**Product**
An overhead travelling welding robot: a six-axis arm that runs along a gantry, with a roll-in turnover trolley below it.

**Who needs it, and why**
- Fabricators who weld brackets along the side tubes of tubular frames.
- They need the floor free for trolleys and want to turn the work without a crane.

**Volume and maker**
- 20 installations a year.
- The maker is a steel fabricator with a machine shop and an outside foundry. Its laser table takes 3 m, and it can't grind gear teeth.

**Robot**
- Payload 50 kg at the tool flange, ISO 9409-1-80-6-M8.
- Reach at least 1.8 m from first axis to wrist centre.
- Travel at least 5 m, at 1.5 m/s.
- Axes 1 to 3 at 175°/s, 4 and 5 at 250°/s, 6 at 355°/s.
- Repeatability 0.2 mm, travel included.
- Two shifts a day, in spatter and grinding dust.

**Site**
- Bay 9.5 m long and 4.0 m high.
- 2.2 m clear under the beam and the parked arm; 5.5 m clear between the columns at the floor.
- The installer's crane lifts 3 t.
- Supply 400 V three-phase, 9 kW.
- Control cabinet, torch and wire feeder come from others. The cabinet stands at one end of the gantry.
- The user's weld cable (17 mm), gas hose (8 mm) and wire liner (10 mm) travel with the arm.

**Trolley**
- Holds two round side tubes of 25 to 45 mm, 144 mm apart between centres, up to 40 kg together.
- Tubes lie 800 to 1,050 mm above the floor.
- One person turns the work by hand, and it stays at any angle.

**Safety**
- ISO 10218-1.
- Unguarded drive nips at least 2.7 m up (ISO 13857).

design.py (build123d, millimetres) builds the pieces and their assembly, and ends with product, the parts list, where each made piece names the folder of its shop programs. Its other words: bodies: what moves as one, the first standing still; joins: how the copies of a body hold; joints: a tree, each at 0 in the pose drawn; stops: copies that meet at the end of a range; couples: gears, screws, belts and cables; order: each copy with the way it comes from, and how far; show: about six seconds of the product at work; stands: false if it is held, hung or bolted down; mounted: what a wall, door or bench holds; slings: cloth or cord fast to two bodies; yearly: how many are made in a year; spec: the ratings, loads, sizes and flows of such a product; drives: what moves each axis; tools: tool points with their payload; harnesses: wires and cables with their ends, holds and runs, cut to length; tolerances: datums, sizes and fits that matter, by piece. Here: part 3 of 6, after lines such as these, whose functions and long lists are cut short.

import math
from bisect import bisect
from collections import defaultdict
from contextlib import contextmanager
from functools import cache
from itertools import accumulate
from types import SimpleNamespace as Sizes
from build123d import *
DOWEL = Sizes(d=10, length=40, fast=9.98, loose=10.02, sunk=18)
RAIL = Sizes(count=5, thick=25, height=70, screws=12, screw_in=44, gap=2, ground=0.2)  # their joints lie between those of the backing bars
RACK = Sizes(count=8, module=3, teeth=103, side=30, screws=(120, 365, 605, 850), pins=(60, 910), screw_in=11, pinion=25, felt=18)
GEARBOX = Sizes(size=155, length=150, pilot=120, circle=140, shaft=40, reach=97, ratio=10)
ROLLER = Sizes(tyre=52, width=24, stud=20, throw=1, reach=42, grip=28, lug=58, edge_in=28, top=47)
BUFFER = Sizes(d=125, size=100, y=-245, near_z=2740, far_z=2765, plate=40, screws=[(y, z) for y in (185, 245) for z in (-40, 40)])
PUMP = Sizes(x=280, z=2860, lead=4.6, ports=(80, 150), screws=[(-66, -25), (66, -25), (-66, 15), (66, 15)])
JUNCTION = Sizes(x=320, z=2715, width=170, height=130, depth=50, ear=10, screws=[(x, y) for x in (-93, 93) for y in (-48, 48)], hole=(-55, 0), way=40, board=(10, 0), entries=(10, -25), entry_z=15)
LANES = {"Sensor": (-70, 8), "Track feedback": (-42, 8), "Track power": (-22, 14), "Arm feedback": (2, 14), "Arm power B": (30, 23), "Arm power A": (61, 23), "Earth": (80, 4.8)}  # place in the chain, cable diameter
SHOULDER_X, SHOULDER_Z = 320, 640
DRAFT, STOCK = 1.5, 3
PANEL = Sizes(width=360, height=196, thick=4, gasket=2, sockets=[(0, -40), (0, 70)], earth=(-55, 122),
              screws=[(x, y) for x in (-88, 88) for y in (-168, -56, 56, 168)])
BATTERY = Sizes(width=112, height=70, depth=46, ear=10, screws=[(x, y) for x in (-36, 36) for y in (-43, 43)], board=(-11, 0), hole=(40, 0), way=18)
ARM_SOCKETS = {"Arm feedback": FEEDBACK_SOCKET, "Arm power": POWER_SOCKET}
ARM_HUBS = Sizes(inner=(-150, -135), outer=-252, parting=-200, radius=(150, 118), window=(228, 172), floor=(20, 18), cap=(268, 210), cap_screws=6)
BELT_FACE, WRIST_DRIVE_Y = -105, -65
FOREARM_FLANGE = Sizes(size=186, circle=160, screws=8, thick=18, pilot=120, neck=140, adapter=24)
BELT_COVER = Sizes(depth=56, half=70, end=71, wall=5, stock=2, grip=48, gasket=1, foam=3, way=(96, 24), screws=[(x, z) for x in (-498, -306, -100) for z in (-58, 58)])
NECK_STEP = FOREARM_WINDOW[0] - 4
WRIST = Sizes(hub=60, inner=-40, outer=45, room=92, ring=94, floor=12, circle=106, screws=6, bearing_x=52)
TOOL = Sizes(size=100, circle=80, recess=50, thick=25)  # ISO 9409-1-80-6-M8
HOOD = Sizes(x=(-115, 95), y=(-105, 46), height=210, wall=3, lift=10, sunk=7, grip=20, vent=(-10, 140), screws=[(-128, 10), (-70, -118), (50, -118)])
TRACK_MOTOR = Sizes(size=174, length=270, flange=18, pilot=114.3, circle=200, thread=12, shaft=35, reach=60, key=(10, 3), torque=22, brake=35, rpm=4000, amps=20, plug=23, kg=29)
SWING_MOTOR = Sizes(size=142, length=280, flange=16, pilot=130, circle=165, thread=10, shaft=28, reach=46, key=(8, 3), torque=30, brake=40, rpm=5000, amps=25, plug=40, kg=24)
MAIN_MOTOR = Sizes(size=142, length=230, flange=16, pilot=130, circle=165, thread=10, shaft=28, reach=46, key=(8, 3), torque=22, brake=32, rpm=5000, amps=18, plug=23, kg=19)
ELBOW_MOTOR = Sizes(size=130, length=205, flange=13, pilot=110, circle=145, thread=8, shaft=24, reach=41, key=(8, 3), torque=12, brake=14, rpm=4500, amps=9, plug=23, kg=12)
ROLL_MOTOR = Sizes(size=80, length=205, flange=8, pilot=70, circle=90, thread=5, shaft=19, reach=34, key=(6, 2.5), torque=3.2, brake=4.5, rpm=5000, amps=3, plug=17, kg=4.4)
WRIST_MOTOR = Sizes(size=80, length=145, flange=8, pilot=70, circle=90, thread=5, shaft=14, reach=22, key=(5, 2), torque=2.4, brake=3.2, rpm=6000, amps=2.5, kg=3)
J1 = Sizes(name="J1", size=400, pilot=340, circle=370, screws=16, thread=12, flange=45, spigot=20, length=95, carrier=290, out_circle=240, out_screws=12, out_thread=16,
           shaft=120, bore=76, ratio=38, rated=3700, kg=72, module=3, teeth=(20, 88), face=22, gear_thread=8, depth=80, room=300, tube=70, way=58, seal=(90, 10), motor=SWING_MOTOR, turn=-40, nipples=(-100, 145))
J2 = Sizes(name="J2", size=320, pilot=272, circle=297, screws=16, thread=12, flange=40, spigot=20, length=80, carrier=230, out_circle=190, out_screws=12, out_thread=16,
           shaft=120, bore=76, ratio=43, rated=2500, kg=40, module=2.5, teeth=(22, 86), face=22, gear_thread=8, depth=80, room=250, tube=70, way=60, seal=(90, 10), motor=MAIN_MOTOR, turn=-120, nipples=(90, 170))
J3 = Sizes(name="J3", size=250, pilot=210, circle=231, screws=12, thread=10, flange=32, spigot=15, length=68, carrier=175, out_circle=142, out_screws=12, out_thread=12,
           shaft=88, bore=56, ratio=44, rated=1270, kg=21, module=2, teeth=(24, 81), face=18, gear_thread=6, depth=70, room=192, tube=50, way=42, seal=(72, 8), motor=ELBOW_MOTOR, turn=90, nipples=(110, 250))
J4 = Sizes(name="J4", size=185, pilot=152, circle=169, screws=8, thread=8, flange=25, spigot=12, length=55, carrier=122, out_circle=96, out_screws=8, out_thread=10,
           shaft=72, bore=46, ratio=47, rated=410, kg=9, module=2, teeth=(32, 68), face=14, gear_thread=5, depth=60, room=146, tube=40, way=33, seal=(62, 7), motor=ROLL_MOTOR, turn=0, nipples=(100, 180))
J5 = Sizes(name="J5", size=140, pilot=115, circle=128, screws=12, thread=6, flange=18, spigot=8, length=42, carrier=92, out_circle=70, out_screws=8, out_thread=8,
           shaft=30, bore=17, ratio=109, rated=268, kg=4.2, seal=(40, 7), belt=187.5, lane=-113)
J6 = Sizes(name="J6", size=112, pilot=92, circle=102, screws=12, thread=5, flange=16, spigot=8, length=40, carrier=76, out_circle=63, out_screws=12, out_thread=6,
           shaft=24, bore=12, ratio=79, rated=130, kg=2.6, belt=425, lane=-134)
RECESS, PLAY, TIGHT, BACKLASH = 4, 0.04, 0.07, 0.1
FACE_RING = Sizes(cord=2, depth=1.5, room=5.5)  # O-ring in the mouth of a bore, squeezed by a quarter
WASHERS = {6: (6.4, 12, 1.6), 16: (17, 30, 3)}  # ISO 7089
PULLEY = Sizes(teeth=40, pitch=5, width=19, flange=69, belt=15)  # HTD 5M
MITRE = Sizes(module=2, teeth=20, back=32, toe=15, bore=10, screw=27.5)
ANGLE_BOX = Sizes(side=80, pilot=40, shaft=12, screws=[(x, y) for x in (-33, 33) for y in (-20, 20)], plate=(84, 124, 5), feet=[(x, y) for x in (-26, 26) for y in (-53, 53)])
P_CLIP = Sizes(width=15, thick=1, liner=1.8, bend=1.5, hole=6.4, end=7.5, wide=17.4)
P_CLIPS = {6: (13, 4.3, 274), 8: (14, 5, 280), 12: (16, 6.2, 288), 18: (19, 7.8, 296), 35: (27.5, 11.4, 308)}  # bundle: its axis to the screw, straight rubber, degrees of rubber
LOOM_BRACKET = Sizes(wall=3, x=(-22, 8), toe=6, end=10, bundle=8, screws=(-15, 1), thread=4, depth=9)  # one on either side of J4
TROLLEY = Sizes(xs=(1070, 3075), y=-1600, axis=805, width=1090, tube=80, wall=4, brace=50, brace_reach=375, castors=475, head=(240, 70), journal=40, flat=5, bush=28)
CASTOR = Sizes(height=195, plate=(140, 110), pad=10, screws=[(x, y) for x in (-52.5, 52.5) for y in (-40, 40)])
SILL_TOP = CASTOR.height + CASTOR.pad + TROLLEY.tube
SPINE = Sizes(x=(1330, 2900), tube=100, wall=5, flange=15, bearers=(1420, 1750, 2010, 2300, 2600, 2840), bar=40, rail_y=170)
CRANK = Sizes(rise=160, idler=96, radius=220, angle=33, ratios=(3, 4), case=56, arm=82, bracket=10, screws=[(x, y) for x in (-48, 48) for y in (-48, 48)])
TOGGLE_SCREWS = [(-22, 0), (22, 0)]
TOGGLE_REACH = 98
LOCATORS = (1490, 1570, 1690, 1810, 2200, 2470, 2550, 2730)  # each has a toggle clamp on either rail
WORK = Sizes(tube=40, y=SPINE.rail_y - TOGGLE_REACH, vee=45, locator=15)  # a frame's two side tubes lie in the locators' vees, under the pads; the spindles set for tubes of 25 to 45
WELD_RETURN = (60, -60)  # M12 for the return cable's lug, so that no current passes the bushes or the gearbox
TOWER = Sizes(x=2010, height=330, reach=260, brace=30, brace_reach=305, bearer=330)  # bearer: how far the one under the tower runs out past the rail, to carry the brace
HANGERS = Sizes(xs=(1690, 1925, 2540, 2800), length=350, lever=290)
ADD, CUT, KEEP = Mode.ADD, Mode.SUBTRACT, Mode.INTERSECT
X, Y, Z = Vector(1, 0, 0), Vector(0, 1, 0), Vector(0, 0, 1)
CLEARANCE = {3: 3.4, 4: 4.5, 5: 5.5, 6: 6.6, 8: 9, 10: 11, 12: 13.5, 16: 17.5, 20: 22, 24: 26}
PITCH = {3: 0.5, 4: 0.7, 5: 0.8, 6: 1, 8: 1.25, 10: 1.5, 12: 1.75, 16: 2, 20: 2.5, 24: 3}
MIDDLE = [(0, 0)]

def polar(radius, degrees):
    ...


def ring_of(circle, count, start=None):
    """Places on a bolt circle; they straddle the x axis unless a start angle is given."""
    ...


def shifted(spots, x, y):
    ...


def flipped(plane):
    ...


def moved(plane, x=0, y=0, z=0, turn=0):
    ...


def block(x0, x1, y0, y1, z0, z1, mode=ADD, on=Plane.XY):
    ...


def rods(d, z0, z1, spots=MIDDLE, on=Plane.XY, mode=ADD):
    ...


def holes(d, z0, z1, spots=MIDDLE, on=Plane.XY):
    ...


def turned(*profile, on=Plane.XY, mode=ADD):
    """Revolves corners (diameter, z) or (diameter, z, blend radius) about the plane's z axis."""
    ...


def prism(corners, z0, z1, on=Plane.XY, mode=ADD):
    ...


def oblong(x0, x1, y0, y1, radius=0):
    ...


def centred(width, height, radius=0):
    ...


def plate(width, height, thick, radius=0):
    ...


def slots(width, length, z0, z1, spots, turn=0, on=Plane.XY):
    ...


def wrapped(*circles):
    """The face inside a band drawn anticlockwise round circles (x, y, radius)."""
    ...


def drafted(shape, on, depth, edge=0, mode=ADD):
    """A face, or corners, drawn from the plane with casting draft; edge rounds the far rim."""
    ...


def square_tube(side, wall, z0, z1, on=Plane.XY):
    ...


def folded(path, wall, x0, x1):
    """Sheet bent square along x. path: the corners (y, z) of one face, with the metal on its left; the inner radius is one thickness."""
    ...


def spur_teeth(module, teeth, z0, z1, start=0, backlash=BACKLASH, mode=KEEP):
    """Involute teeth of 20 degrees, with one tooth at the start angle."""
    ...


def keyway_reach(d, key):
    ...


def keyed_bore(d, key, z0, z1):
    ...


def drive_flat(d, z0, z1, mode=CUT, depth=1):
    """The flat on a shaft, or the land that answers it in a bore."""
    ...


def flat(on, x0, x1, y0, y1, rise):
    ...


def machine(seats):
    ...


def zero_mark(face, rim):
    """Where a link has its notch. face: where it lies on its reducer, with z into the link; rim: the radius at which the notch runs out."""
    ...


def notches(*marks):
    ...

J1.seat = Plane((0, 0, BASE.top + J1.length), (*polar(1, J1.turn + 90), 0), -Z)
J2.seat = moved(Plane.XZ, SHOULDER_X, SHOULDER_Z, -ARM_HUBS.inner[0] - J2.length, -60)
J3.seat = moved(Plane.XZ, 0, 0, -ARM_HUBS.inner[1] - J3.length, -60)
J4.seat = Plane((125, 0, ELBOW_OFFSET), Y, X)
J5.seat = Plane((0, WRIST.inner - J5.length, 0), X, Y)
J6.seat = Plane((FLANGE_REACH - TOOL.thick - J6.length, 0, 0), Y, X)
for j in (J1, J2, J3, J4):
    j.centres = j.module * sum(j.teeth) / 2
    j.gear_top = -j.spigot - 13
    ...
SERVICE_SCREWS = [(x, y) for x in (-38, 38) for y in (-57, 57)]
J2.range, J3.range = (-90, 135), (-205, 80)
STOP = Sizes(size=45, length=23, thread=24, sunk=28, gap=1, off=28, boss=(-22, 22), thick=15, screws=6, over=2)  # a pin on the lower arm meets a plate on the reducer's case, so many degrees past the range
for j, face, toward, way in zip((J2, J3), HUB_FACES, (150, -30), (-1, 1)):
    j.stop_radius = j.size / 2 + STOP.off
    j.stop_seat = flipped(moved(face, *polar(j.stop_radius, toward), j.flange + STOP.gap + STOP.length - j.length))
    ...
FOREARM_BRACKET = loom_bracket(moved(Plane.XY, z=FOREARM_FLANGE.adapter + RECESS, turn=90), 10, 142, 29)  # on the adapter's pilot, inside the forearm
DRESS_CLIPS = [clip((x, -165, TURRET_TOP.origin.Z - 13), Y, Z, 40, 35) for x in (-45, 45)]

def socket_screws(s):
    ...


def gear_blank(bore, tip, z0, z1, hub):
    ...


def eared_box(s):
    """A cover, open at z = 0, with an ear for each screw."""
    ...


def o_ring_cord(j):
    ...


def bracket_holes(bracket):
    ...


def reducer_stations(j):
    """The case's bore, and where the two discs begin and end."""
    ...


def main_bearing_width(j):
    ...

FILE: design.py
def make_reducer_bearing(j):  # rings and rollers as one
    with BuildPart() as part:
        rods(reducer_stations(j)[0], 0, main_bearing_width(j))
        holes(j.carrier + PLAY, 0, main_bearing_width(j))
    return part.part


def make_reducer_seal(j):
    """Its lip points inward, to the grease."""
    width = min(j.out_thread - 3, 10)
    return make_shaft_seal(j.carrier, reducer_stations(j)[0], width).mirror(Plane.XY.offset(width / 2))


def make_reducer_input(j):
    _, back, front = reducer_stations(j)
    tail = -j.spigot - 2 if j is J6 else J5.lane - PULLEY.width - J5.seat.origin.Y if j is J5 else j.gear_top - 3
    with BuildPart() as part:
        turned((j.bore, tail), (j.shaft - 1, tail), (j.shaft, tail + 0.5), (j.shaft, back + 0.1), (j.shaft + 6, back + 0.1), (j.shaft + 6, front - 0.1), (j.shaft, front - 0.1), (j.shaft, front + 5), (j.bore, front + 5))
        if j is J6:
            drive_flat(j.bore, tail, front + 5, ADD)
        elif j is J5:
            drive_flat(j.shaft, tail, tail + PULLEY.width)
            holes(20.99, tail, tail + 5)  # 21 M7, seat of the cross shaft's outer bearing
        else:
            holes(j.gear_thread, tail, tail + 2 * j.gear_thread, ring_of(j.gear_circle, 6))
    return part.part


def make_o_ring(j):
    cord = o_ring_cord(j)
    with BuildPart() as part:
        Torus((j.pilot - 0.5 * cord) / 2, cord / 2)
    return part.part


def make_face_o_ring(bore):
    with BuildPart() as part:
        Torus((bore + FACE_RING.cord) / 2, FACE_RING.cord / 2)
    return part.part


def make_centre_gear(j):
    back, tip = j.gear_top - j.face, j.module * (j.teeth[1] + 2)
    with BuildPart() as part:
        turned((j.bore, back), (tip, back), (tip, j.gear_top), (j.shaft + 1, j.gear_top), (j.shaft, j.gear_top - 0.5), (j.shaft, j.gear_top - 3), (j.bore, j.gear_top - 3))
        spur_teeth(j.module, j.teeth[1], back - 1, j.gear_top + 1, 180 / j.teeth[1])
        holes(CLEARANCE[j.gear_thread], back, j.gear_top, ring_of(j.gear_circle, 6))
        holes(1.5 * j.gear_thread + 2, back, back + j.gear_thread, ring_of(j.gear_circle, 6))
    return part.part


PINION_SCREW_Z = 11


def make_motor_pinion(j):
    m, top = j.motor, j.depth + j.gear_top
    with BuildPart() as part:
        gear_blank(m.shaft, j.module * (j.teeth[0] + 2), top - j.face, top, hub=(j.pinion_hub, 5))
        spur_teeth(j.module, j.teeth[0], 0, top + 1)
        keyed_bore(m.shaft, m.key, 0, top)
        holes(6, 0, m.shaft + 12, [(0, PINION_SCREW_Z)], Plane.YZ)
    return part.part


def make_cable_tube(j):
    bore, tail = j.way, -j.depth - 3
    with BuildPart() as part:
        turned((bore + 2, tail), (j.tube - 2, tail), (j.tube, tail + 2.5), (j.tube, j.length - 17), (j.tube + TIGHT, j.length - 16), (j.tube + TIGHT, j.length - 4),
               (j.tube + 7, j.length - 4), (j.tube + 7, j.length), (bore + 4, j.length), (bore, j.length - 3), (bore, tail + 2))
    return part.part


def make_shaft_seal(shaft, outside, width):
    with BuildPart() as part:
        middle = (shaft + outside) / 2
        turned((shaft + 1, 0), (outside, 0), (outside, width), (outside - 2, width), (outside - 2, 1.2), (middle, 1.2), (middle - 1, width - 0.5), (shaft, width - 0.5), (shaft, width / 2))
    return part.part


def make_grease_nipple():
    with BuildPart() as part:
        turned((0, -5.5), (8.8, -5.5), (10, -4.9), (10, 0), (6, 3), (4.9, 4.4), (4.9, 5.8), (6.5, 6.8), (6.5, 7.9), (3.2, 10.5), (0, 10.5))
        prism(ring_of(12.7, 6), 0, 3)
        holes(2.5, -5.5, 3)
    return part.part


def make_grease_outlet_plug():
    with BuildPart() as part:
        turned((0, -8), (8.6, -8), (9.8, -7.4), (10.2, -0.6), (9, 0), (0, 0))
        hexagon(5, -4, 0, CUT)
    return part.part


def make_stop_pin():
    with BuildPart() as part:
        turned((0, -STOP.sunk), (STOP.thread, -STOP.sunk), (STOP.thread, 0), (STOP.size, 0), (STOP.size, STOP.length, 3), (0, STOP.length))
        hexagon(14, STOP.length - 10, STOP.length, CUT)
    return part.part


def make_stop_segment(j):
    """Lies under six of the reducer's screws; the pin meets the radial face of either ear."""
    (first, last), rim, tip = j.stop_faces, j.size / 2, j.stop_radius + 12
    start, end, fall = min(first, j.stop_screws[0] - 7), max(last, j.stop_screws[-1] + 7), min((last - first) / 2, 35)
    with BuildPart() as part:
        rods(2 * rim, 0, STOP.thick)
        for face, way in ((first, 1), (last, -1)):
            prism([polar(rim - 10, face), (*polar(tip, face), 4), (*polar(tip, face + 12 * way), 20), polar(rim - 2, face + way * (fall + 4))], 0, STOP.thick)
        prism([(0, 0), *(polar(2 * tip, start + (end - start) * k / 4) for k in range(5))], 0, STOP.thick, mode=KEEP)
        holes(j.pilot + 1, 0, STOP.thick)
        holes(CLEARANCE[j.thread], 0, STOP.thick, [polar(j.circle / 2, a) for a in j.stop_screws])
    return part.part


# ---------------------------------------------------------------- Wrist drive
ADAPTER_MARK, TOOL_MARK = (zero_mark(Plane.XY, size / 2) for size in (FOREARM_FLANGE.size, TOOL.size))

def make_forearm_adapter():
    """z = 0 lies on the J4 carrier."""
    f = FOREARM_FLANGE
    with BuildPart() as part:
        turned((J4.tube, 0), (J4.carrier, 0), (J4.carrier, 0.5 - RECESS), (J4.carrier + 1, -RECESS), (f.size - 2, -RECESS), (f.size, 1 - RECESS), (f.size, f.adapter - 1), (f.size - 2, f.adapter),
               (f.pilot - PLAY, f.adapter), (f.pilot - PLAY, f.adapter + 3), (f.pilot - 2, f.adapter + 4), (J4.tube + 8, f.adapter + 4), (J4.tube, f.adapter))
        holes(CLEARANCE[J4.out_thread], 0, 16, ring_of(J4.out_circle, J4.out_screws))
        holes(17.5, 16, f.adapter + 4, ring_of(J4.out_circle, J4.out_screws))
        holes(10, -RECESS, f.adapter, ring_of(f.circle, f.screws))
        bracket_holes(FOREARM_BRACKET)
        notches(ADAPTER_MARK)
    return part.part


def make_loom_bracket(bracket):
    """z = 0 lies on its seat, and the z axis is J4's."""
    b = LOOM_BRACKET
    with BuildPart() as part:
        folded(bracket.path, b.wall, *b.x)
        holes(CLEARANCE[b.thread], 0, b.wall, bracket.screws)
        holes(CLEARANCE[6], 0, -b.wall, on=bracket.clip.on)
    return part.part


def make_angle_gearbox_case():
    """The motor comes from -x, and the output leaves along +z."""
    half = ANGLE_BOX.side / 2
    with BuildPart() as part:
        Box(ANGLE_BOX.side, ANGLE_BOX.side, ANGLE_BOX.side)
        fillet(part.edges().filter_by(Axis.X), 4)
        rods(ANGLE_BOX.pilot, half, half + 4)
        holes(60, -27, 27)
        holes(ANGLE_BOX.shaft + 3 + PLAY, 0, half + 4)
        turned((0, -half), (WRIST_MOTOR.pilot, -half), (WRIST_MOTOR.pilot, 4 - half), (26 + PLAY, 4 - half), (26 + PLAY, -33.1), (36.1, -33.1), (36.1, -27.9), (26 + PLAY, -27.9),
               (26 + PLAY, -25), (48, -25), (48, 0), (0, 0), on=Plane.YZ, mode=CUT)
        holes(5, -half, 10 - half, ring_of(WRIST_MOTOR.circle, 4), Plane.YZ)
        holes(5, half - 9, half, ANGLE_BOX.screws)
    return part.part


def make_angle_gearbox_input():  # bevel wheel without its teeth
    with BuildPart() as part:
        turned((0, 5), (26, 5), (26, 7), (36, 7), (36, 12), (26, 12), (26, 17), (42, 17), (42, 18.5), (26, 26.5), (0, 26.5))
        keyed_bore(WRIST_MOTOR.shaft, WRIST_MOTOR.key, 0, WRIST_MOTOR.reach + 1)
    return part.part


def make_angle_gearbox_output(j):  # bevel wheel without its teeth
    start, d = WRIST_DRIVE_Y - j.lane, ANGLE_BOX.shaft
    with BuildPart() as part:
        turned((0, 13.5), (26, 13.5), (42, 21.5), (42, 26.9), (d + 3, 26.9), (d + 3, start), (d, start), (d, start + PULLEY.width - 0.5), (d - 1, start + PULLEY.width), (0, start + PULLEY.width))
        drive_flat(d, start, start + PULLEY.width)
    return part.part


def make_gearbox_plate():
    thick = ANGLE_BOX.plate[2]
    with BuildPart() as part:
        plate(*ANGLE_BOX.plate, 6)
        holes(ANGLE_BOX.pilot + 0.5, 0, thick)
        holes(CLEARANCE[5], 0, thick, ANGLE_BOX.screws)
        slots(CLEARANCE[5], 12, 0, thick, ANGLE_BOX.feet)  # for tightening the belt
    return part.part


PULLEY_RADIUS = PULLEY.teeth * PULLEY.pitch / (2 * math.pi)


def make_pulley(bore):
    with BuildPart() as part:
        with BuildSketch():
            Circle(PULLEY_RADIUS - 0.57)
            with PolarLocations(PULLEY_RADIUS - 1.1, PULLEY.teeth):
                Circle(1.65, mode=CUT)
        extrude(amount=PULLEY.width)
        rods(PULLEY.flange, 0, 1)
        rods(PULLEY.flange, PULLEY.width - 1, PULLEY.width)
        holes(bore, 0, PULLEY.width)
        drive_flat(bore, 0, PULLEY.width, ADD)
        holes(5, 0, PULLEY_RADIUS, [(0, PULLEY.width / 2)], Plane.YZ)
    return part.part


def make_belt(j):  # drawn without its teeth
    with BuildPart() as part:
        with BuildSketch(Plane.XY.offset((PULLEY.width - PULLEY.belt) / 2)):
            with Locations((-j.belt / 2, 0)):
                SlotCenterToCenter(j.belt, 2 * (PULLEY_RADIUS + 1))
                SlotCenterToCenter(j.belt, 2 * (PULLEY_RADIUS - 0.57), mode=CUT)
        extrude(amount=PULLEY.belt)
    return part.part


def make_mitre_gear():
    """The cone's apex is the origin, and the hub lies toward +z."""
    m, pitch = MITRE.module, MITRE.module * MITRE.teeth / 2
    cone = Plane((pitch, 0, pitch), Y, X + Z)
    widths = [(-1.6 * m, 0.94 * m), (-0.6 * m, 0.88 * m), (0, 0.72 * m), (0.9 * m, 0.32 * m)]
    heel = [cone.from_local_coords((side * w, -h)) for side in (1, -1) for h, w in widths[::side]]
    tooth = Solid.make_loft([Wire.make_polygon([p * f for p in heel]) for f in (0.72, 1)], ruled=True)
    with BuildPart() as part:
        turned((MITRE.bore, MITRE.toe), (26, MITRE.toe), (26, 15.6), (36.4, 21.8), (32, 24), (22, 24), (22, MITRE.back - 1), (16, MITRE.back - 1), (16, MITRE.back), (MITRE.bore, MITRE.back))
        with PolarLocations(0, MITRE.teeth):
            add(tooth)
        drive_flat(MITRE.bore, MITRE.toe, MITRE.back, ADD)
        holes(4, 0, 12, [(0, MITRE.screw)], Plane.YZ)
    return part.part


def make_cross_shaft():
    """Along z from the wrist centre: mitre gear, inner bearing, collar, outer bearing, pulley."""
    inner, outer, end = -WRIST.inner, PULLEY.width - J5.lane - 5, PULLEY.width - J6.lane
    with BuildPart() as part:
        turned((0, MITRE.toe + 0.5), (MITRE.bore - 1, MITRE.toe + 0.5), (MITRE.bore, MITRE.toe + 1), (MITRE.bore, MITRE.back), (11.4, MITRE.back), (12, MITRE.back + 0.3), (12, inner), (14, inner), (14, outer), (12, outer), (12, end - 0.5), (11, end), (0, end))
        drive_flat(MITRE.bore, MITRE.toe, MITRE.back)
        drive_flat(12, -J6.lane, end)
        holes(5, MITRE.toe, MITRE.toe + 11)
    return part.part


def make_pinion_shaft():
    """Along z from the wrist centre: mitre gear, bearing, collar, the J6 reducer's input."""
    collar, plug = WRIST.bearing_x + 8, J6.seat.origin.X - J6.spigot - 2
    with BuildPart() as part:
        turned((0, MITRE.toe + 0.5), (MITRE.bore - 1, MITRE.toe + 0.5), (MITRE.bore, MITRE.toe + 1), (MITRE.bore, MITRE.back), (11.4, MITRE.back), (12, MITRE.back + 0.3), (12, collar), (16, collar), (16, plug), (J6.bore, plug), (J6.bore, plug + 24.5), (11, plug + 25), (0, plug + 25))
        drive_flat(MITRE.bore, MITRE.toe, MITRE.back)
        drive_flat(J6.bore, plug, plug + 25)
    return part.part


def make_tool_flange():  # ISO 9409-1-80-6-M8
    top = TOOL.thick
    with BuildPart() as part:
        turned((0, 0), (J6.carrier, 0), (J6.carrier, 0.5 - RECESS), (J6.carrier + 1, -RECESS), (TOOL.size - 1, -RECESS), (TOOL.size, 0.5 - RECESS), (TOOL.size, top - 1), (TOOL.size - 2, top),
               (TOOL.recess + 1, top), (TOOL.recess, top - 0.5), (TOOL.recess, top - 6), (0, top - 6))
        holes(CLEARANCE[J6.out_thread], 0, 11, ring_of(J6.out_circle, J6.out_screws))
        holes(10.5, 11, top, ring_of(J6.out_circle, J6.out_screws))
        holes(8, top - 14, top, ring_of(TOOL.circle, 6))
        holes(8, top - 10, top, [(TOOL.circle / 2, 0)])  # pin hole, H7
        notches(TOOL_MARK)
    return part.part


# ---------------------------------------------------------------- Arm covers
def make_connector_plate():
    with BuildPart() as part:
        plate(PANEL.height, PANEL.width, PANEL.thick, 8)
        holes(CLEARANCE[6], 0, PANEL.thick, PANEL.screws)
        holes(6, 0, PANEL.thick, [PANEL.earth])
        for s, spot in zip(ARM_SOCKETS.values(), PANEL.sockets):
            prism(centred(s.insert + 4, 35, 3), 0, PANEL.thick, moved(Plane.XY, *spot), CUT)
            holes(4, 0, PANEL.thick, shifted(socket_screws(s), *spot))
    return part.part


def make_connector_gasket():
    with BuildPart() as part:
        plate(PANEL.height, PANEL.width, PANEL.gasket, 8)
        holes(WASHERS[6][1] + 0.5, 0, PANEL.gasket, PANEL.screws)  # a washer in each stops the squeeze at a fifth
        prism(oblong(22 - PANEL.height / 2, PANEL.height / 2 - 22, 24 - PANEL.width / 2, PANEL.width / 2 - 24, 8), 0, PANEL.gasket, mode=CUT)
    return part.part


def make_battery_cover():
    with BuildPart() as part:
        eared_box(BATTERY)
    return part.part


def make_turret_hood():
    (x0, x1), (y0, y1), wall = HOOD.x, HOOD.y, HOOD.wall
    with BuildPart() as part:
        prism(oblong(x0, x1, y0, y1, 12), HOOD.lift, HOOD.height)
        fillet(part.edges().group_by(Axis.Z)[-1], 8)
        for x, y in HOOD.screws:
            prism(oblong(x - 8, x + 16 if x < x0 else x + 8, y - 8, y + 16 if y < y0 else y + 8, 3), HOOD.lift, HOOD.lift + 6)
        rods(16, -HOOD.sunk, HOOD.lift + 1, HOOD.screws)
        with BuildPart(mode=CUT) as room:
            prism(oblong(x0 + wall, x1 - wall, y0 + wall, y1 - wall, 9), 0, HOOD.height - wall)
            fillet(room.edges().group_by(Axis.Z)[-1], 5)
        prism(oblong(-20, 80, -20, 135, 15), 45, x1 + 1, Plane.YZ, CUT)  # way out for the loom
        slots(10, 40, -y0 - wall, -y0, [HOOD.vent], 90, Plane.XZ)
        holes(CLEARANCE[6], -HOOD.sunk, HOOD.lift + 6, HOOD.screws)
        holes(11.5, HOOD.grip - HOOD.sunk, HOOD.lift + 6, HOOD.screws)
    return part.part


def make_dress_conduit():
    """Guides the user's torch lines from the hood toward the shoulder."""
    _, y, z = DRESS_CLIPS[0].at
    rear = HOOD.x[0] - 22
    with BuildPart() as part:
        with BuildLine(Plane.XY.offset(z)) as path:
            FilletPolyline((rear, 20), (rear, y), (SHOULDER_X - 70, y), radius=60)
        with BuildSketch(Plane((rear, 20, z), X, -Y)):
            Circle(DRESS_CLIPS[0].bundle / 2)
            Circle(DRESS_CLIPS[0].bundle / 2 - 3, mode=CUT)
        sweep(path=path.line)
    return part.part


CAP_WALL = 2


def hub_cap_profile(size):
    """The cap's inside, (radius, z), from its crown out to its rim."""
    return [(0, 12), (size / 2 - 55, 12), (size / 2 - 20, 0), (size / 2, 0)]


def make_hub_cap(size):
    (_, rise), (crown, _), (foot, _), (rim, _) = hub_cap_profile(size)
    out = CAP_WALL * math.tan(math.atan2(rise, foot - crown) / 2)
    with BuildPart() as part:
        turned((0, rise), (2 * crown, rise), (2 * foot, 0), (2 * rim, 0), (2 * rim, CAP_WALL), (2 * (foot + out), CAP_WALL), (2 * (crown + out), rise + CAP_WALL), (0, rise + CAP_WALL))
        holes(CLEARANCE[5], 0, CAP_WALL, ring_of(size - 16, ARM_HUBS.cap_screws, 0))
    return part.part


def make_service_cover():
    with BuildPart() as part:
        plate(92, 132, 3, 8)
        holes(CLEARANCE[5], 0, 3, SERVICE_SCREWS)
    return part.part


COVER_END = NECK_STEP + BELT_COVER.foam


def belt_cover_outline(inset, start):
    c = BELT_COVER
    return wrapped((start + 11, c.half - 11, 11 - inset), (start + 11, 11 - c.half, 11 - inset), (0, 0, c.end - inset))


def belt_cover_room(start):
    """The inside at the joint face, with a boss left for each screw."""
    c = BELT_COVER
    with BuildSketch() as room:
        add(belt_cover_outline(c.wall, start))
        with Locations(*[(x, y + math.copysign(10, y)) for x, y in c.screws]):
            SlotCenterToCenter(20, 16, rotation=90, mode=CUT)
        fillet([v for v in room.vertices() if abs(v.Y) > c.half - c.wall - 1 and any(abs(v.X - x) < 8.1 for x, _ in c.screws)], 5.5)
    return room.face()


@cache
def belt_cover_body():
    """z = 0 lies on the gasket, x = 0 on the J5 axis."""
    c = BELT_COVER
    with BuildPart() as body:
        drafted(belt_cover_outline(0, COVER_END - 25), Plane.XY.offset(-c.stock), c.depth + c.stock, 9)
        prism([(COVER_END - 30, -5), (COVER_END - 3.6, -5), (COVER_END - 1.8, 65), (COVER_END - 30, 65)], -80, 80, Plane.XZ, CUT)
    return body.part


@cache
def belt_cover_core():
    c, room, foot = BELT_COVER, belt_cover_room(COVER_END), Plane.XY.offset(-BELT_COVER.stock)
    with BuildPart() as core:
        extrude(foot * room, c.depth + c.stock - c.wall, dir=Z)
        draft(core.faces().filter_by(Plane.XY, reverse=True), foot, DRAFT)
        fillet(core.faces().sort_by(Axis.Z)[-1].edges(), 3.5)
        mirror(about=foot)
        split(bisect_by=foot.offset(-25))  # leaves its print
    return core.part


BELT_COVER_SEATS = [flat(flipped(Plane.XY), COVER_END - 10, 80, -80, 80, BELT_COVER.stock + 1)]


def make_belt_cover():
    c = BELT_COVER
    with BuildPart() as part:
        add(belt_cover_body())
        add(belt_cover_core(), mode=CUT)
        machine(BELT_COVER_SEATS)
        block(COVER_END - 10, COVER_END, -80, 80, 0, c.depth, CUT)
        block(COVER_END, COVER_END + c.wall + 2, -c.way[0] / 2, c.way[0] / 2, 0, c.way[1], CUT)  # the loom's way in from the neck
        holes(CLEARANCE[5], 0, c.depth, c.screws)
        holes(10.5, c.grip, c.depth, c.screws)
    return part.part


def make_belt_gasket():
    c, room = BELT_COVER, belt_cover_room(NECK_STEP - 20)
    with BuildPart() as part:
        extrude(belt_cover_outline(0, NECK_STEP - 20), c.gasket, dir=Z)
        extrude(room, c.gasket, dir=Z, mode=CUT)
        block(NECK_STEP - 30, COVER_END, -80, 80, 0, c.gasket, CUT)
        holes(CLEARANCE[5], 0, c.gasket, c.screws)
    return part.part


def make_neck_gasket():  # 5 thick, drawn squeezed
    (width, high), half = BELT_COVER.way, BELT_COVER.half
    with BuildPart() as part:
        prism([(-half, 0), (-width / 2, 0), (-width / 2, high), (width / 2, high), (width / 2, 0), (half, 0), (half, 36, 14), (-half, 36, 14)], 0, BELT_COVER.foam)
    return part.part


def make_wrist_lid():
    with BuildPart() as part:
        rods(2 * WRIST.hub - 2, 0, 3)
        holes(CLEARANCE[4], 0, 3, ring_of(WRIST.circle, WRIST.screws))
    return part.part


# ---------------------------------------------------------------- Trolley and fixture
POST_HEIGHT = TROLLEY.axis - TROLLEY.head[1] / 2 - SILL_TOP
BRACE_LENGTH = TROLLEY.brace_reach * math.sqrt(2)
SPINE_LENGTH = SPINE.x[1] - SPINE.x[0] - 2 * SPINE.flange
DECK = SPINE.tube / 2 + SPINE.bar


def make_tube(side, wall, length):
    with BuildPart() as part:
        square_tube(side, wall, 0, length)
    return part.part


def make_brace(side, wall, length):
    """Square tube with both ends mitred at 45 degrees; the length is its axis."""
    with BuildPart() as part:
        square_tube(side, wall, -side, length + side)
        prism([(-side, side), (side, -side), (side, length + side), (-side, length - side)], -side, side, Plane.XZ, KEEP)
    return part.part


def make_tube_plug():
    inside = TROLLEY.tube - 2 * TROLLEY.wall
    with BuildPart() as part:
        plate(TROLLEY.tube, TROLLEY.tube, 5, 2 * TROLLEY.wall)
        plate(inside - 2, inside - 2, -18, TROLLEY.wall)
        for z in (-15, -10, -5):  # ribs that bend back and grip
            prism(oblong(*(s * (inside + TIGHT) / 2 for s in (-1, 1, -1, 1)), TROLLEY.wall), z, z + 1)
        prism(oblong(3 - inside / 2, inside / 2 - 3, 3 - inside / 2, inside / 2 - 3, 2), -18, 0, mode=CUT)
    return part.part


def make_castor_pad():
    with BuildPart() as part:
        plate(*CASTOR.plate, CASTOR.pad, 10)
        holes(CLEARANCE[10], 0, CASTOR.pad, CASTOR.screws)
    return part.part


def make_trolley_head():
    length, side = TROLLEY.head
    with BuildPart() as part:
        plate(side, side, length)
        holes(TROLLEY.journal + 2, 0, length)
        for z in (0, length - TROLLEY.bush - 2):  # H7 seats for the bushes
            holes(TROLLEY.journal + 4, z, z + TROLLEY.bush + 2)
    return part.part


def make_trunnion_bush():
    with BuildPart() as part:
        turned((TROLLEY.journal + 0.1, -TROLLEY.bush), (TROLLEY.journal + 3, -TROLLEY.bush), (TROLLEY.journal + 4 + TIGHT, 1 - TROLLEY.bush), (TROLLEY.journal + 4 + TIGHT, 0), (52, 0), (52, 2), (TROLLEY.journal + 0.1, 2))
    return part.part


def make_set_collar():  # DIN 705
    with BuildPart() as part:
        turned((TROLLEY.journal, 0), (61, 0), (63, 1), (63, 17), (61, 18), (TROLLEY.journal, 18))
        holes(10, 0, 32, [(0, 9)], Plane.YZ)
    return part.part


def make_trunnion(far):
    """z = 0 lies on the spine's flange."""
    collar = abs(TROLLEY.xs[far] - SPINE.x[far]) - TROLLEY.head[0] / 2 - 2.3
    end = collar + TROLLEY.head[0] + (CRANK.bracket + CRANK.case + 23 if far else 30)
    with BuildPart() as part:
        turned((0, -12), (38.5, -12), (39.5, -11.5), (39.5, 0), (60, 0), (60, collar), (TROLLEY.journal, collar), (TROLLEY.journal, end - 1), (TROLLEY.journal - 2, end), (0, end))
        if far:
            drive_flat(TROLLEY.journal, end - CRANK.case - 18, end, depth=TROLLEY.flat)
    return part.part


def make_spine_flange():
    with BuildPart() as part:
        plate(SPINE.tube + 50, SPINE.tube + 50, SPINE.flange, 12)
        holes(40, 0, SPINE.flange)
        holes(12, 0, SPINE.flange, [WELD_RETURN])
    return part.part


def make_turnover_gearbox_case():
    with BuildPart() as part:
        extrude(wrapped((0, 0, 80), (0, CRANK.rise, 45)), CRANK.case, dir=Z)
        extrude(Pos(0, 0, 15.9) * wrapped((0, 0, 76), (0, CRANK.rise, 41)), 32.2, dir=Z, mode=CUT)
        holes(56 + PLAY, 0, CRANK.case)
        holes(20 + PLAY, 6, CRANK.case - 2, [(0, CRANK.idler)])
        holes(20 + PLAY, 6, CRANK.case, [(0, CRANK.rise)])
        holes(8, 0, 13, CRANK.screws)
    return part.part


def make_gearbox_bracket():
    with BuildPart() as part:
        rods(160, 0, CRANK.bracket)
        holes(56, 0, CRANK.bracket)
        holes(CLEARANCE[8], 0, CRANK.bracket, CRANK.screws)
    return part.part


def make_turnover_gearbox_hub():  # wheel without its teeth
    with BuildPart() as part:
        rods(56, 3, CRANK.case)
        rods(143.5, 16, 33)
        rods(68, 33, 48)
        holes(TROLLEY.journal, 0, CRANK.case)
        drive_flat(TROLLEY.journal, 5, CRANK.case, ADD, TROLLEY.flat)
    return part.part


def make_turnover_gearbox_idler():  # wheels without their teeth
    with BuildPart() as part:
        turned((0, 7), (20, 7), (20, 16), (47.5, 16), (47.5, 34), (102, 34), (102, 48), (20, 48), (20, CRANK.case - 3), (0, CRANK.case - 3))
    return part.part


def make_turnover_crank():
    with BuildPart() as part:
        rods(20, 6.1, CRANK.arm + 6)
        rods(25, 34, 48)
        extrude(Pos(0, 0, CRANK.arm) * wrapped((0, 0, 20), (CRANK.radius, 0, 12)), 14, dir=Z)
        turned((0, 0), (16, 0), (26, 70, 60), (20, 95, 6), (0, 95), on=moved(Plane.XY, CRANK.radius, 0, CRANK.arm + 14))
    return part.part


def make_fixture_rail():
    with BuildPart() as part:
        block(SPINE.x[0], SPINE.bearers[-1] + 60, -SPINE.bar / 2, SPINE.bar / 2, 0, 20, on=moved(Plane.XY, -SPINE.x[0]))
        holes(6, 0, 20, [spot for x in LOCATORS for spot in shifted(TOGGLE_SCREWS, x - SPINE.x[0], 0)])
    return part.part


def make_toggle_clamp():  # drawn shut, its links as one
    pad = SPINE.tube / 2 + WORK.vee + WORK.tube / 2 * (1 + math.sqrt(2)) - DECK - 20
    with BuildPart() as part:
        plate(60, 40, 4, 4)
        holes(CLEARANCE[6], 0, 4, TOGGLE_SCREWS)
        prism([(-20, 4), (20, 4), (16, 50), (110, 50), (110, 68), (8, 68), (-10, 118, 5), (-28, 114, 5), (-16, 68)], -8, 8, Plane.YZ)
        turned((0, pad), (22, pad), (22, pad + 10), (8, pad + 10), (8, 94), (0, 94), on=moved(Plane.XY, 0, TOGGLE_REACH))
    return part.part


def make_locator():
    y, z = WORK.y, WORK.vee
    half = [(45, 0), (y + 33, 30), (y + 33, z + 25, 3), (y + 25, z + 25), (y, z, 4), (y - 32, z + 32), (y - 32, 130, 5)]
    with BuildPart() as part:
        prism(half + [(-u, *rest) for u, *rest in half[::-1]], 0, WORK.locator)
    return part.part


def make_end_bracket():
    with BuildPart() as part:
        prism([(0, -105, 5), (60, -105, 5), (60, 160, 10), (130, 185), (130, 215, 5), (0, 215, 5)], 0, 12)
    return part.part


def make_apron():
    with BuildPart() as part:
        prism(oblong(0, 400, -310, 14, 8), 0, 6)
        slots(24, 150, 0, 6, [(x, -130) for x in (50, 110, 330)], 90)
        prism(oblong(160, 280, -90, -20, 12), 0, 6, mode=CUT)
    return part.part


def make_hanger_lever():
    with BuildPart() as part:
        prism([(-HANGERS.lever + 20, -8, 6), (-60, -8), (-30, -30), (30, -30, 6), (30, 30, 6), (-30, 30), (-60, 8), (-HANGERS.lever + 20, 8, 6)], 0, 12)
    return part.part


def make_tower_arm():
    with BuildPart() as part:
        prism([(-20, 0), (120, 0), (150, -40, 8), (TOWER.reach, -40, 8), (TOWER.reach + 30, 10, 8), (170, 30, 20), (80, 50, 20), (50, 100, 10), (-20, 100, 10)], -6, 6)
    return part.part


# ---------------------------------------------------------------- Standard parts
CAP_HEADS = {3: (5.5, 2.5), 4: (7, 3), 5: (8.5, 4), 6: (10, 5), 8: (13, 6), 10: (16, 8), 12: (18, 10), 16: (24, 14), 20: (30, 17)}  # ISO 4762: head, key
BUTTON_HEADS = {4: (7.6, 2.2, 2.5), 5: (9.5, 2.75, 3), 6: (10.5, 3.3, 4), 10: (17.5, 5.5, 6)}  # ISO 7380: head, height, key
HEX_HEADS = {6: (10, 4), 10: (16, 6.4), 16: (24, 10), 24: (36, 15)}  # ISO 4017: across flats, height


def hexagon(across, z0, z1, mode=ADD):
    prism(ring_of(across / math.cos(math.radians(30)), 6, 0), z0, z1, mode=mode)


def make_cap_screw(d, length):
    head, key = CAP_HEADS[d]
    with BuildPart() as part:
        turned((0, -length), (d - 0.8, -length), (d, 0.4 - length), (d, 0), (head, 0), (head, 0.9 * d), (head - 0.2 * d, d), (0, d))
        hexagon(key, 0.45 * d, d, CUT)
    return part.part


def make_button_screw(d, length):
    head, high, key = BUTTON_HEADS[d]
    with BuildPart() as part:
        turned((0, -length), (d - 0.8, -length), (d, 0.4 - length), (d, 0), (head, 0), (head, 0.3 * high), (0.55 * head, high), (0, high))
        hexagon(key, 0.3 * high, high, CUT)
    return part.part


def make_hex_bolt(d, length):
    with BuildPart() as part:
        turned((0, -length), (d - 1.2, -length), (d, 0.6 - length), (d, 0), (0, 0))
        hexagon(HEX_HEADS[d][0], 0, HEX_HEADS[d][1])
    return part.part


def make_washer_bolt(d, length, washer=None):
    _, outside, thick = washer or WASHERS[d]
    with BuildPart() as part:
        with Locations((0, 0, thick)):
            add(make_hex_bolt(d, length))
        rods(outside, 0, thick)
    return part.part


def make_shoulder_screw(length):  # ISO 7379, 6 with M5
    with BuildPart() as part:
        turned((0, -9.5), (4, -9.5), (5, -9), (5, -2.4), (3.9, -2.4), (3.9, 0), (6, 0), (6, length), (10, length), (10, length + 4.1), (9.2, length + 4.5), (0, length + 4.5))
        hexagon(3, length + 2.1, length + 4.5, CUT)
    return part.part


def make_set_screw(d, length):
    with BuildPart() as part:
        turned((0, -length), (d - 1, -length), (d, 0.5 - length), (d, 0), (0, 0))
        hexagon(d / 2, -2, 0, CUT)
    return part.part


def make_nut(d, across, high):
    with BuildPart() as part:
        hexagon(across, 0, high)
        holes(d, 0, high)
    return part.part


def make_ring(bore, outside, width):
    """A washer, or one ring of a ball bearing."""
    with BuildPart() as part:
        rods(outside, 0, width)
        holes(bore, 0, width)
    return part.part


def make_dowel_pin():
    with BuildPart() as part:
        turned((0, 0), (DOWEL.d - 1, 0), (DOWEL.d, 2), (DOWEL.d, DOWEL.length, 0.8), (0, DOWEL.length))
    return part.part


def make_standoff(d, length):
    with BuildPart() as part:
        hexagon(CAP_HEADS[d][0], 0, length)
        rods(d, -(d + 4 if d > 3 else 4), 0)
        holes(d, length - 8.5, length)
    return part.part


def make_p_clip_band(bundle):
    t, screw = P_CLIP.thick, P_CLIPS[bundle][0]
    loop, bend, end = bundle / 2 + P_CLIP.liner + t / 2, P_CLIP.bend + t / 2, screw + P_CLIP.end
    middle, upper = loop + t / 2, 1.5 * t + 0.2
    fall = math.degrees(math.asin((middle - upper - bend) / (loop + bend)))
    knee = polar(loop + bend, fall)[0]
    with BuildPart() as band:
        with BuildLine(Plane.XZ) as path:
            Line((end, t / 2), (0, t / 2))
            CenterArc((0, middle), loop, -90, -270 - fall)
            CenterArc((knee, upper + bend), bend, 180 - fall, 90 + fall)
            Line((knee, upper), (end, upper))
        with BuildSketch(Plane((end, 0, t / 2), Y, -X)):
            Rectangle(P_CLIP.width, t)
        sweep(path=path.line)
        holes(P_CLIP.hole, -5, 5, [(screw, 0)])
        fillet(band.edges().filter_by(Axis.Z).group_by(Axis.X)[-1], 0.4 * P_CLIP.width)
    return band.part


def make_p_clip_liner(bundle):
    t, (_, run, arc) = P_CLIP.thick, P_CLIPS[bundle]
    with BuildPart() as liner:
        with BuildSketch(Plane.YZ) as channel:
            with Locations((0, (t + P_CLIP.liner - 0.8) / 2)):
                Rectangle(P_CLIP.wide, t + P_CLIP.liner + 0.8)
            with Locations((0, t / 2)):
                Rectangle(P_CLIP.width + 0.1, t + 0.1, mode=CUT)
            with Locations((0, -0.5)):
                Rectangle(P_CLIP.width - 4, 1.2, mode=CUT)
        extrude(amount=run)
        revolve(channel.sketch, Axis((0, 0, bundle / 2 + P_CLIP.liner + t), Y), arc)
        split(bisect_by=Plane.XY)
    return liner.part


CASTOR_D = 160  # wheel diameter
CASTOR_W = 40  # tread width
CASTOR_H = 195  # total height, floor to plate top
CASTOR_PL = 140  # plate length
CASTOR_PW = 110  # plate width
CASTOR_PT = 4  # plate thickness
CASTOR_HX = 105  # bolt holes apart, along the plate's length
CASTOR_HY = 80  # bolt holes apart, along its width
CASTOR_HOLE = 11  # bolt hole
CASTOR_OFF = 55  # axle behind the swivel axis
CASTOR_HUB = 59  # hub length, between the fork's legs
CASTOR_AXLE = 12  # axle bolt
CASTOR_T = 4  # fork sheet thickness
CASTOR_RACE = 86  # diameter of the swivel bearing
CASTOR_RH = 14  # height of the swivel bearing


def make_castor_plate():
    with BuildPart() as plate:
        with Locations((0, 0, -CASTOR_PT / 2)):
            Box(CASTOR_PL, CASTOR_PW, CASTOR_PT)
        fillet(plate.edges().filter_by(Axis.Z), 2.5 * CASTOR_PT)
        with GridLocations(CASTOR_HX, CASTOR_HY, 2, 2):
            Hole(CASTOR_HOLE / 2)
        with Locations((0, 0, -CASTOR_PT)):  # upper ball race
            Cone(0.36 * CASTOR_RACE, 0.46 * CASTOR_RACE, 0.45 * CASTOR_RH, rotation=(180, 0, 0), align=(Align.CENTER, Align.CENTER, Align.MIN))
        floor = CASTOR_PT + CASTOR_RH + CASTOR_T
        with Locations((0, 0, -floor / 2 - 0.2)):  # king pin, riveted under the fork
            Cylinder(CASTOR_AXLE / 2 + 1, floor + 0.4 - CASTOR_PT)
        with Locations((0, 0, -floor - 0.2)):
            Cone(0.8 * CASTOR_AXLE + 1, 0.6 * CASTOR_AXLE, 0.3 * CASTOR_AXLE, rotation=(180, 0, 0), align=(Align.CENTER, Align.CENTER, Align.MIN))
        Cylinder(0.8 * CASTOR_AXLE, CASTOR_PT, mode=Mode.SUBTRACT)  # the pin's head lies sunk in the plate
    return plate.part


def make_castor_fork():
    top, axle = -CASTOR_PT - CASTOR_RH, CASTOR_D / 2 - CASTOR_H
    with BuildPart() as fork:
        with BuildSketch(Plane.YZ):  # bent sheet: a crown and two legs
            with Locations((0, top - CASTOR_H)):
                RectangleRounded(CASTOR_HUB + 2 * CASTOR_T, 2 * CASTOR_H, 2.5 * CASTOR_T)
                RectangleRounded(CASTOR_HUB, 2 * CASTOR_H - 2 * CASTOR_T, 1.5 * CASTOR_T, mode=Mode.SUBTRACT)
        extrude(amount=2 * CASTOR_D, both=True)
        with BuildSketch(Plane.XZ):  # outline from the side
            with Locations((-CASTOR_OFF, axle)):
                Circle(1.3 * CASTOR_AXLE)
            with Locations((0, top - CASTOR_RH / 2)):
                Rectangle(CASTOR_RACE, CASTOR_RH)
            with Locations((-CASTOR_OFF - 0.2 * CASTOR_D, axle + 0.49 * CASTOR_D + 6)):
                Circle(5)
            make_hull()
        extrude(amount=CASTOR_D, both=True, mode=Mode.INTERSECT)
        with Locations((-CASTOR_RACE / 2 - CASTOR_D, 0, top)):  # the crown is open above the pedal
            Box(2 * CASTOR_D, CASTOR_HUB, 6 * CASTOR_T, mode=Mode.SUBTRACT)
        with Locations((0, 0, top)):  # lower ball race
            Cone(CASTOR_RACE / 2, 0.46 * CASTOR_RACE, 0.5 * CASTOR_RH, align=(Align.CENTER, Align.CENTER, Align.MIN))
        with Locations((0, 0, top)):
            Cylinder(CASTOR_AXLE / 2 + 1.1, 3 * CASTOR_RH, mode=Mode.SUBTRACT)
        with Locations(Location((-CASTOR_OFF, 0, axle), (90, 0, 0))):
            Cylinder(CASTOR_AXLE / 2, CASTOR_HUB + 2 * CASTOR_T + 1.6 * CASTOR_AXLE)
        for side in (-1, 1):  # bolt head and nut
            with BuildSketch(Plane((-CASTOR_OFF, side * (CASTOR_HUB / 2 + CASTOR_T), axle), (1, 0, 0), (0, side, 0))):
                RegularPolygon(0.8 * CASTOR_AXLE, 6, major_radius=False)
            extrude(amount=0.65 * CASTOR_AXLE)
        with Locations(Location((-CASTOR_OFF - 0.2 * CASTOR_D, 0, axle + 0.49 * CASTOR_D + 6), (90, 0, 0))):
            Cylinder(2.5, CASTOR_HUB + 2 * CASTOR_T + 2)  # the pedal's rivet
    return fork.part


def make_castor_wheel():
    with BuildPart() as wheel:
        with Locations(Location((-CASTOR_OFF, 0, CASTOR_D / 2 - CASTOR_H), (90, 0, 0))):
            Cylinder(CASTOR_D / 2, CASTOR_W)
        fillet(wheel.edges().filter_by(GeomType.CIRCLE), 0.16 * CASTOR_W)
        for side in (-1, 1):
            with Locations(Location((-CASTOR_OFF, side * CASTOR_W / 2, CASTOR_D / 2 - CASTOR_H), (90, 0, 0))):
                Cylinder(0.38 * CASTOR_D, 0.06 * CASTOR_W, mode=Mode.SUBTRACT)  # the rim lies in from the tread
                Cylinder(0.33 * CASTOR_D, 0.6 * CASTOR_W, mode=Mode.SUBTRACT)
        with Locations(Location((-CASTOR_OFF, 0, CASTOR_D / 2 - CASTOR_H), (90, 0, 0))):
            Cylinder(0.9 * CASTOR_AXLE + 2, CASTOR_HUB - 0.4)
            Cylinder(CASTOR_AXLE / 2 + 0.1, 2 * CASTOR_HUB, mode=Mode.SUBTRACT)
    return wheel.part


def make_castor_pedal():
    x, z = -CASTOR_OFF - 0.2 * CASTOR_D, 0.99 * CASTOR_D - CASTOR_H + 6  # its rivet in the fork
    tip = -CASTOR_OFF - CASTOR_D / 2 - 22.7
    with BuildPart() as pedal:
        with BuildSketch(Plane.XZ):
            with Locations((x, z)):
                Circle(4)
            with Locations((x - 0.18 * CASTOR_D, z - 2)):
                Circle(1.3)
            make_hull()
        extrude(amount=CASTOR_HUB / 2 - 0.4, both=True)
        with BuildSketch(Plane.XZ):  # tread plate for the foot
            with Locations((x - 0.18 * CASTOR_D, z - 2), (tip, z - 0.1 * CASTOR_D)):
                Circle(1.3)
            make_hull()
        extrude(amount=CASTOR_HUB / 2 - 0.4, both=True)
        with Locations(Location((x, 0, z), (90, 0, 0))):
            Cylinder(2.6, 2 * CASTOR_HUB, mode=Mode.SUBTRACT)
    return pedal.part


# ---------------------------------------------------------------- Pieces
S235, S355, C45, IRON, SHEET = "mild steel S235", "structural steel S355", "steel C45", "cast iron", "steel DC01"
GEAR_STEEL, SHAFT_STEEL = "case-hardening steel 16MnCr5", "alloy steel 42CrMo4"
RED, BLUE, GREY, PALE, YELLOW, WHITE, DARK = (f"{colour} paint" for colour in ("#c8202a", "#1e82cc", "#807c88", "#b4c2c4", "#b0a010", "#e4e4e2", "#3a3a3c"))
BLACKENED, BRIGHT, ZINC = "blackened steel", "steel", "zinc steel"
PIECES = {}


def made(material, finish, *names, like=None):
    for name in names:
        PIECES[name] = {"folder": (like or name).lower().replace(" ", "_"), "material": material, "finish": finish}

def bought(name, sold_as, material, finish, grams, threads=(), **more):
    PIECES[name] = {"bought": sold_as, "material": material, "finish": finish, "grams": round(grams, 1), **({"threads": list(threads)} if threads else {}), **more}


def tapped(d, z0, z1, spots=MIDDLE, on=Plane.XY, male=False, pitch=None):
    return [{"male": male, "d": d, "pitch": pitch or PITCH[d], "from": xyz(on.from_local_coords((x, y, z0))), "to": xyz(on.from_local_coords((x, y, z1)))} for x, y in spots]


def xyz(vector):
    return [round(v, 4) + 0.0 for v in Vector(vector)]


made(S235, YELLOW, "Floor plate")
made(S235, PALE, "Sole plate", "Chain post", "Post foot")
COLUMN_PIECES = ("foot plate", "column side", "column back", "column front", "column neck", "head plate")
for piece in COLUMN_PIECES:
    made(S355, BLUE, f"Near {piece}", like=piece)
    made(S355, GREY, f"Far {piece}", like=piece)
made(S355, GREY, "Lower diaphragm", "Upper diaphragm", "Beam flange", "Beam web", "Beam rib", "Carriage plate", "Striker plate")
made(S355, BLUE, "Beam pad", "Near beam end", "Far beam end", "Stop plate", "Riser foot", "Riser shelf", "Riser side", "Arm plate")
made(S235, BLUE, "Lower rail backing", "Rack backing", "Datum tab", "Guard plate", "Guard post")
made(S235, GREY, "Sleeper", "Earth bar", "Flag pad")
made(SHEET, ZINC, "Sensor flag")
made(S235, WHITE, "Chain tray", "Bulkhead")
made(S235, BLACKENED, "Drive plate", "Mesh adjuster")
made(S235, ZINC, "Pinion washer", "Sensor seat", "Gearbox plate", "Elbow loom bracket", "Forearm loom bracket")
made(C45, BRIGHT, "Guide rail")
made(C45, BLACKENED, "Roller box", "Long roller box", "Tool flange", "Forearm adapter")
made("brass C260", "brass", "Rail scraper", "Lower rail scraper")
made("aluminium 6063-T6", BLUE, "Rail cover")
made(SHEET, "#a0949f paint", "Chain trough", "Cable duct", "Duct bridge")
made(SHEET, BLUE, "Middle chain trough", like="Chain trough")
made("PA12", "black plastic", "Cable clamp bed", "Cable clamp cap", "Junction box")
made("FR4", "green", "Sensor board", "Encoder backup board")
made(IRON, RED, "Arm base", "Turret", "Lower arm", "Elbow housing", "Wrist housing")
made("aluminium A356", RED, "Forearm", "Belt cover")
made(S355, BLACKENED, "J2 stop segment", "J3 stop segment")
made("aluminium 5052-H32", RED, "Shoulder cap", "Elbow cap", "Service cover", "Wrist lid")
made("PA12", RED, "Turret hood", "Battery cover")
made(S235, DARK, "Connector plate")
made("rubber NBR", "black rubber", "Connector gasket", "Belt gasket")
made(SHAFT_STEEL, BRIGHT, "Cross shaft", "Pinion shaft")
made(S235, RED, "Trolley sill", "Trolley post", "Trolley brace", "Castor pad", "Trolley head", "Fixture spine", "Spine flange", "Fixture bearer", "Tower bearer", "Fixture rail",
     "Locator", "End bracket", "Apron", "Tower", "Tower brace", "Tower arm", "Hanger", "Hanger lever", "Gearbox bracket")
made(S355, RED, "Near trunnion", "Far trunnion")

MOTORS = {"Track motor": TRACK_MOTOR, "Swing motor": SWING_MOTOR, "Main motor": MAIN_MOTOR, "Elbow motor": ELBOW_MOTOR, "Roll motor": ROLL_MOTOR, "Wrist motor": WRIST_MOTOR}
for name, m in MOTORS.items():
    m.name = name
    unit = f"AC servo motor {m.size} frame, 400 V, {m.torque} N m and {m.amps} A at stall, up to {m.rpm} rpm, with shaft seal, brake {m.brake} N m and absolute encoder"
    bought(f"{name} stator", unit, "steel", PALE if m is TRACK_MOTOR else "#58585a paint", 620 * m.kg)
    bought(f"{name} rotor", unit, "steel", BRIGHT, 250 * m.kg)
    bought(f"{name} brake", unit, "steel", BLACKENED, 100 * m.kg)
    bought(f"{name} encoder", unit, "aluminium", GREY, 30 * m.kg)
for j in (J1, J2, J3, J4, J5, J6):
    unit = f"cycloidal reducer {j.size}, {j.ratio}:1, {j.rated} N m, with main bearings and lip seal"
    geared = j in (J1, J2, J3, J4)
    bought(f"{j.name} reducer case", unit, "steel", RED if j is J1 else DARK, 330 * j.kg)
    bought(f"{j.name} reducer carrier", unit, "steel", BRIGHT, 450 * j.kg, tapped(j.out_thread, j.length, j.length - 1.8 * j.out_thread, ring_of(j.out_circle, j.out_screws)))
    bought(f"{j.name} reducer disc", unit, "steel", BRIGHT, 65 * j.kg)
    bought(f"{j.name} reducer bearing", unit, "steel", BRIGHT, 20 * j.kg)
    bought(f"{j.name} reducer seal", unit, "rubber NBR", "black rubber", 3 * j.kg)
    bought(f"{j.name} reducer input", unit, "steel", BRIGHT, 47 * j.kg, tapped(j.gear_thread, j.gear_top - 3, j.gear_top - 3 + 2 * j.gear_thread, ring_of(j.gear_circle, 6)) if geared else ())
    bought(f"{j.name} O-ring", f"O-ring NBR {j.pilot - 1.5 * o_ring_cord(j):g} x {o_ring_cord(j)}", "rubber NBR", "black rubber", j.pilot / 50)
    if geared:
        unit = f"input spur gear for a hollow cycloidal drive {j.size}, module {j.module}, case hardened and ground to grade 5"  # from the reducer's maker; it runs at up to 15 m/s
        pinion, wheel = (((j.module * teeth) ** 2 - bore ** 2) * j.face / 162 for teeth, bore in zip(j.teeth, (0, j.bore)))
        bought(f"{j.name} motor pinion", f"{unit}, {j.teeth[0]} teeth", GEAR_STEEL, BRIGHT, pinion, tapped(6, j.pinion_hub / 2, keyway_reach(j.motor.shaft, j.motor.key), [(0, PINION_SCREW_Z)], Plane.YZ))
        bought(f"{j.name} centre gear", f"{unit}, {j.teeth[1]} teeth", GEAR_STEEL, BRIGHT, wheel)
        made(C45, BRIGHT, f"{j.name} cable tube")
for d, (outside, width) in [*((j.tube, j.seal) for j in (J1, J3, J4)), (J5.shaft, J5.seal)]:
    bought(f"Shaft seal {d}", f"rotary shaft seal {d} x {outside} x {width}, type A, nbr", "rubber", "black rubber", (outside ** 2 - d ** 2) * width / 600)
unit = f"planetary gearbox {GEARBOX.size}, {GEARBOX.ratio}:1, 450 N m"
bought("Track gearbox case", unit, "steel", DARK, 11000, tapped(10, 0, -20, ring_of(GEARBOX.circle, 4)) + tapped(12, -GEARBOX.length, 24 - GEARBOX.length, ring_of(TRACK_MOTOR.circle, 4)))
bought("Track gearbox carrier", unit, "steel", BRIGHT, 5000, tapped(12, GEARBOX.reach, GEARBOX.reach - 28))
bought("Track gearbox sun", unit, "steel", BRIGHT, 900)
unit = "right-angle bevel gearbox 80, 1:1, 12 N m"
bought("Angle gearbox case", unit, "aluminium", "aluminium", 1000, tapped(5, -40, -30, ring_of(WRIST_MOTOR.circle, 4), Plane.YZ) + tapped(5, 40, 31, ANGLE_BOX.screws))
for name, grams in (("Angle gearbox input", 90), ("J5 angle gearbox output", 165), ("J6 angle gearbox output", 190)):
    bought(name, unit, "steel", BRIGHT, grams)
for bore in (12, J5.shaft):
    bought(f"Pulley bore {bore}", f"timing pulley HTD 5M, {PULLEY.teeth} teeth, 15 mm belt, bore {bore} with flat", "aluminium", "aluminium", 130, tapped(5, 29, bore / 2 - 1, [(0, PULLEY.width / 2)], Plane.YZ))
for j in (J5, J6):
    bought(f"{j.name} belt", f"timing belt HTD 5M, 5 mm pitch, 15 wide, endless, {2 * j.belt + PULLEY.teeth * PULLEY.pitch:g} long", "rubber", "black rubber", j.belt / 8, flexible=True)
bought("Mitre gear", "hardened mitre bevel gear, module 2, 20 teeth, bore 10 with flat", "steel", BLACKENED, 75, tapped(4, 11, 4, [(0, MITRE.screw)], Plane.YZ))
for size in (6001, 6801):  # both sealed, 2RS
    PIECES[f"Bearing {size} inner ring"] = {"bought": f"BEARING {size}"}
    PIECES[f"Bearing {size} outer ring"] = {"bought": f"BEARING {size}"}
unit = "eccentric stud track roller bearing 52, M20 x 1.5, 29 kN"
bought("Guide roller stud", unit, "steel", BRIGHT, 220, tapped(20, ROLLER.grip - 3, ROLLER.reach - 1, male=True, pitch=1.5))
bought("Guide roller tyre", unit, "steel", BRIGHT, 240)
PIECES.update({"Roller nut": {"bought": "ISO4035 M20x1.5"}, "Washer M6": {"bought": "ISO7089 M6"}, **{f"Nut M{d}": {"bought": f"ISO4032 M{d}"} for d in (6, 10, 12, 24)}})
bought("Dowel pin", f"hardened dowel pin {DOWEL.d} m6 x {DOWEL.length}, steel, ISO 8734", "hardened steel, 60 HRC", BRIGHT, 24.7)
bought("Cable bush", f"ribbed push-in sleeve grommet {JUNCTION.way}", "rubber", "black rubber", 5)
bought("Neck gasket", "self-adhesive EPDM sponge strip, 5 thick, cut to fit", "foam", "black rubber", 2)
bought("Light pipe", "light pipe 4 x 40 with domed head", "PC", "clear", 0.7)
for piece, d in (("Sensor grommet", LANES["Sensor"][1]), ("Pump grommet", PUMP.lead)):
    bought(piece, f"split strain relief grommet 14 x 24 for a cable of {d}", "TPE", "black rubber", 2.5)
bought("Gear washer", "large washer ISO7093 M5", "steel", ZINC, 1.4)
unit = f"hardened and ground rack set, module {RACK.module}, with pinion of {RACK.pinion} teeth and felt lubrication pinion"
bought("Rack", unit, "steel", BRIGHT, 6100)
bought("Track pinion", unit, "steel", BRIGHT, 1250)
bought("Felt pinion", unit, "felt", "#b8a880 plastic", 20)
bought("Felt pinion axle", unit, "steel", BRIGHT, 110, tapped(12, -36, -56, male=True))
bought("End buffer", f"rubber crane buffer {BUFFER.d} x {BUFFER.size}, 1.6 kJ, M12 stud", "rubber", "black rubber", 1600, tapped(12, 0, -18, male=True))
unit = f"wiper and lubricator for a flat rail of {RAIL.thick}, with oil-soaked felt"
bought("Wiper housing", unit, "aluminium", "aluminium", 35)
bought("Wiper felt", unit, "felt", "#b8a880 plastic", 3)
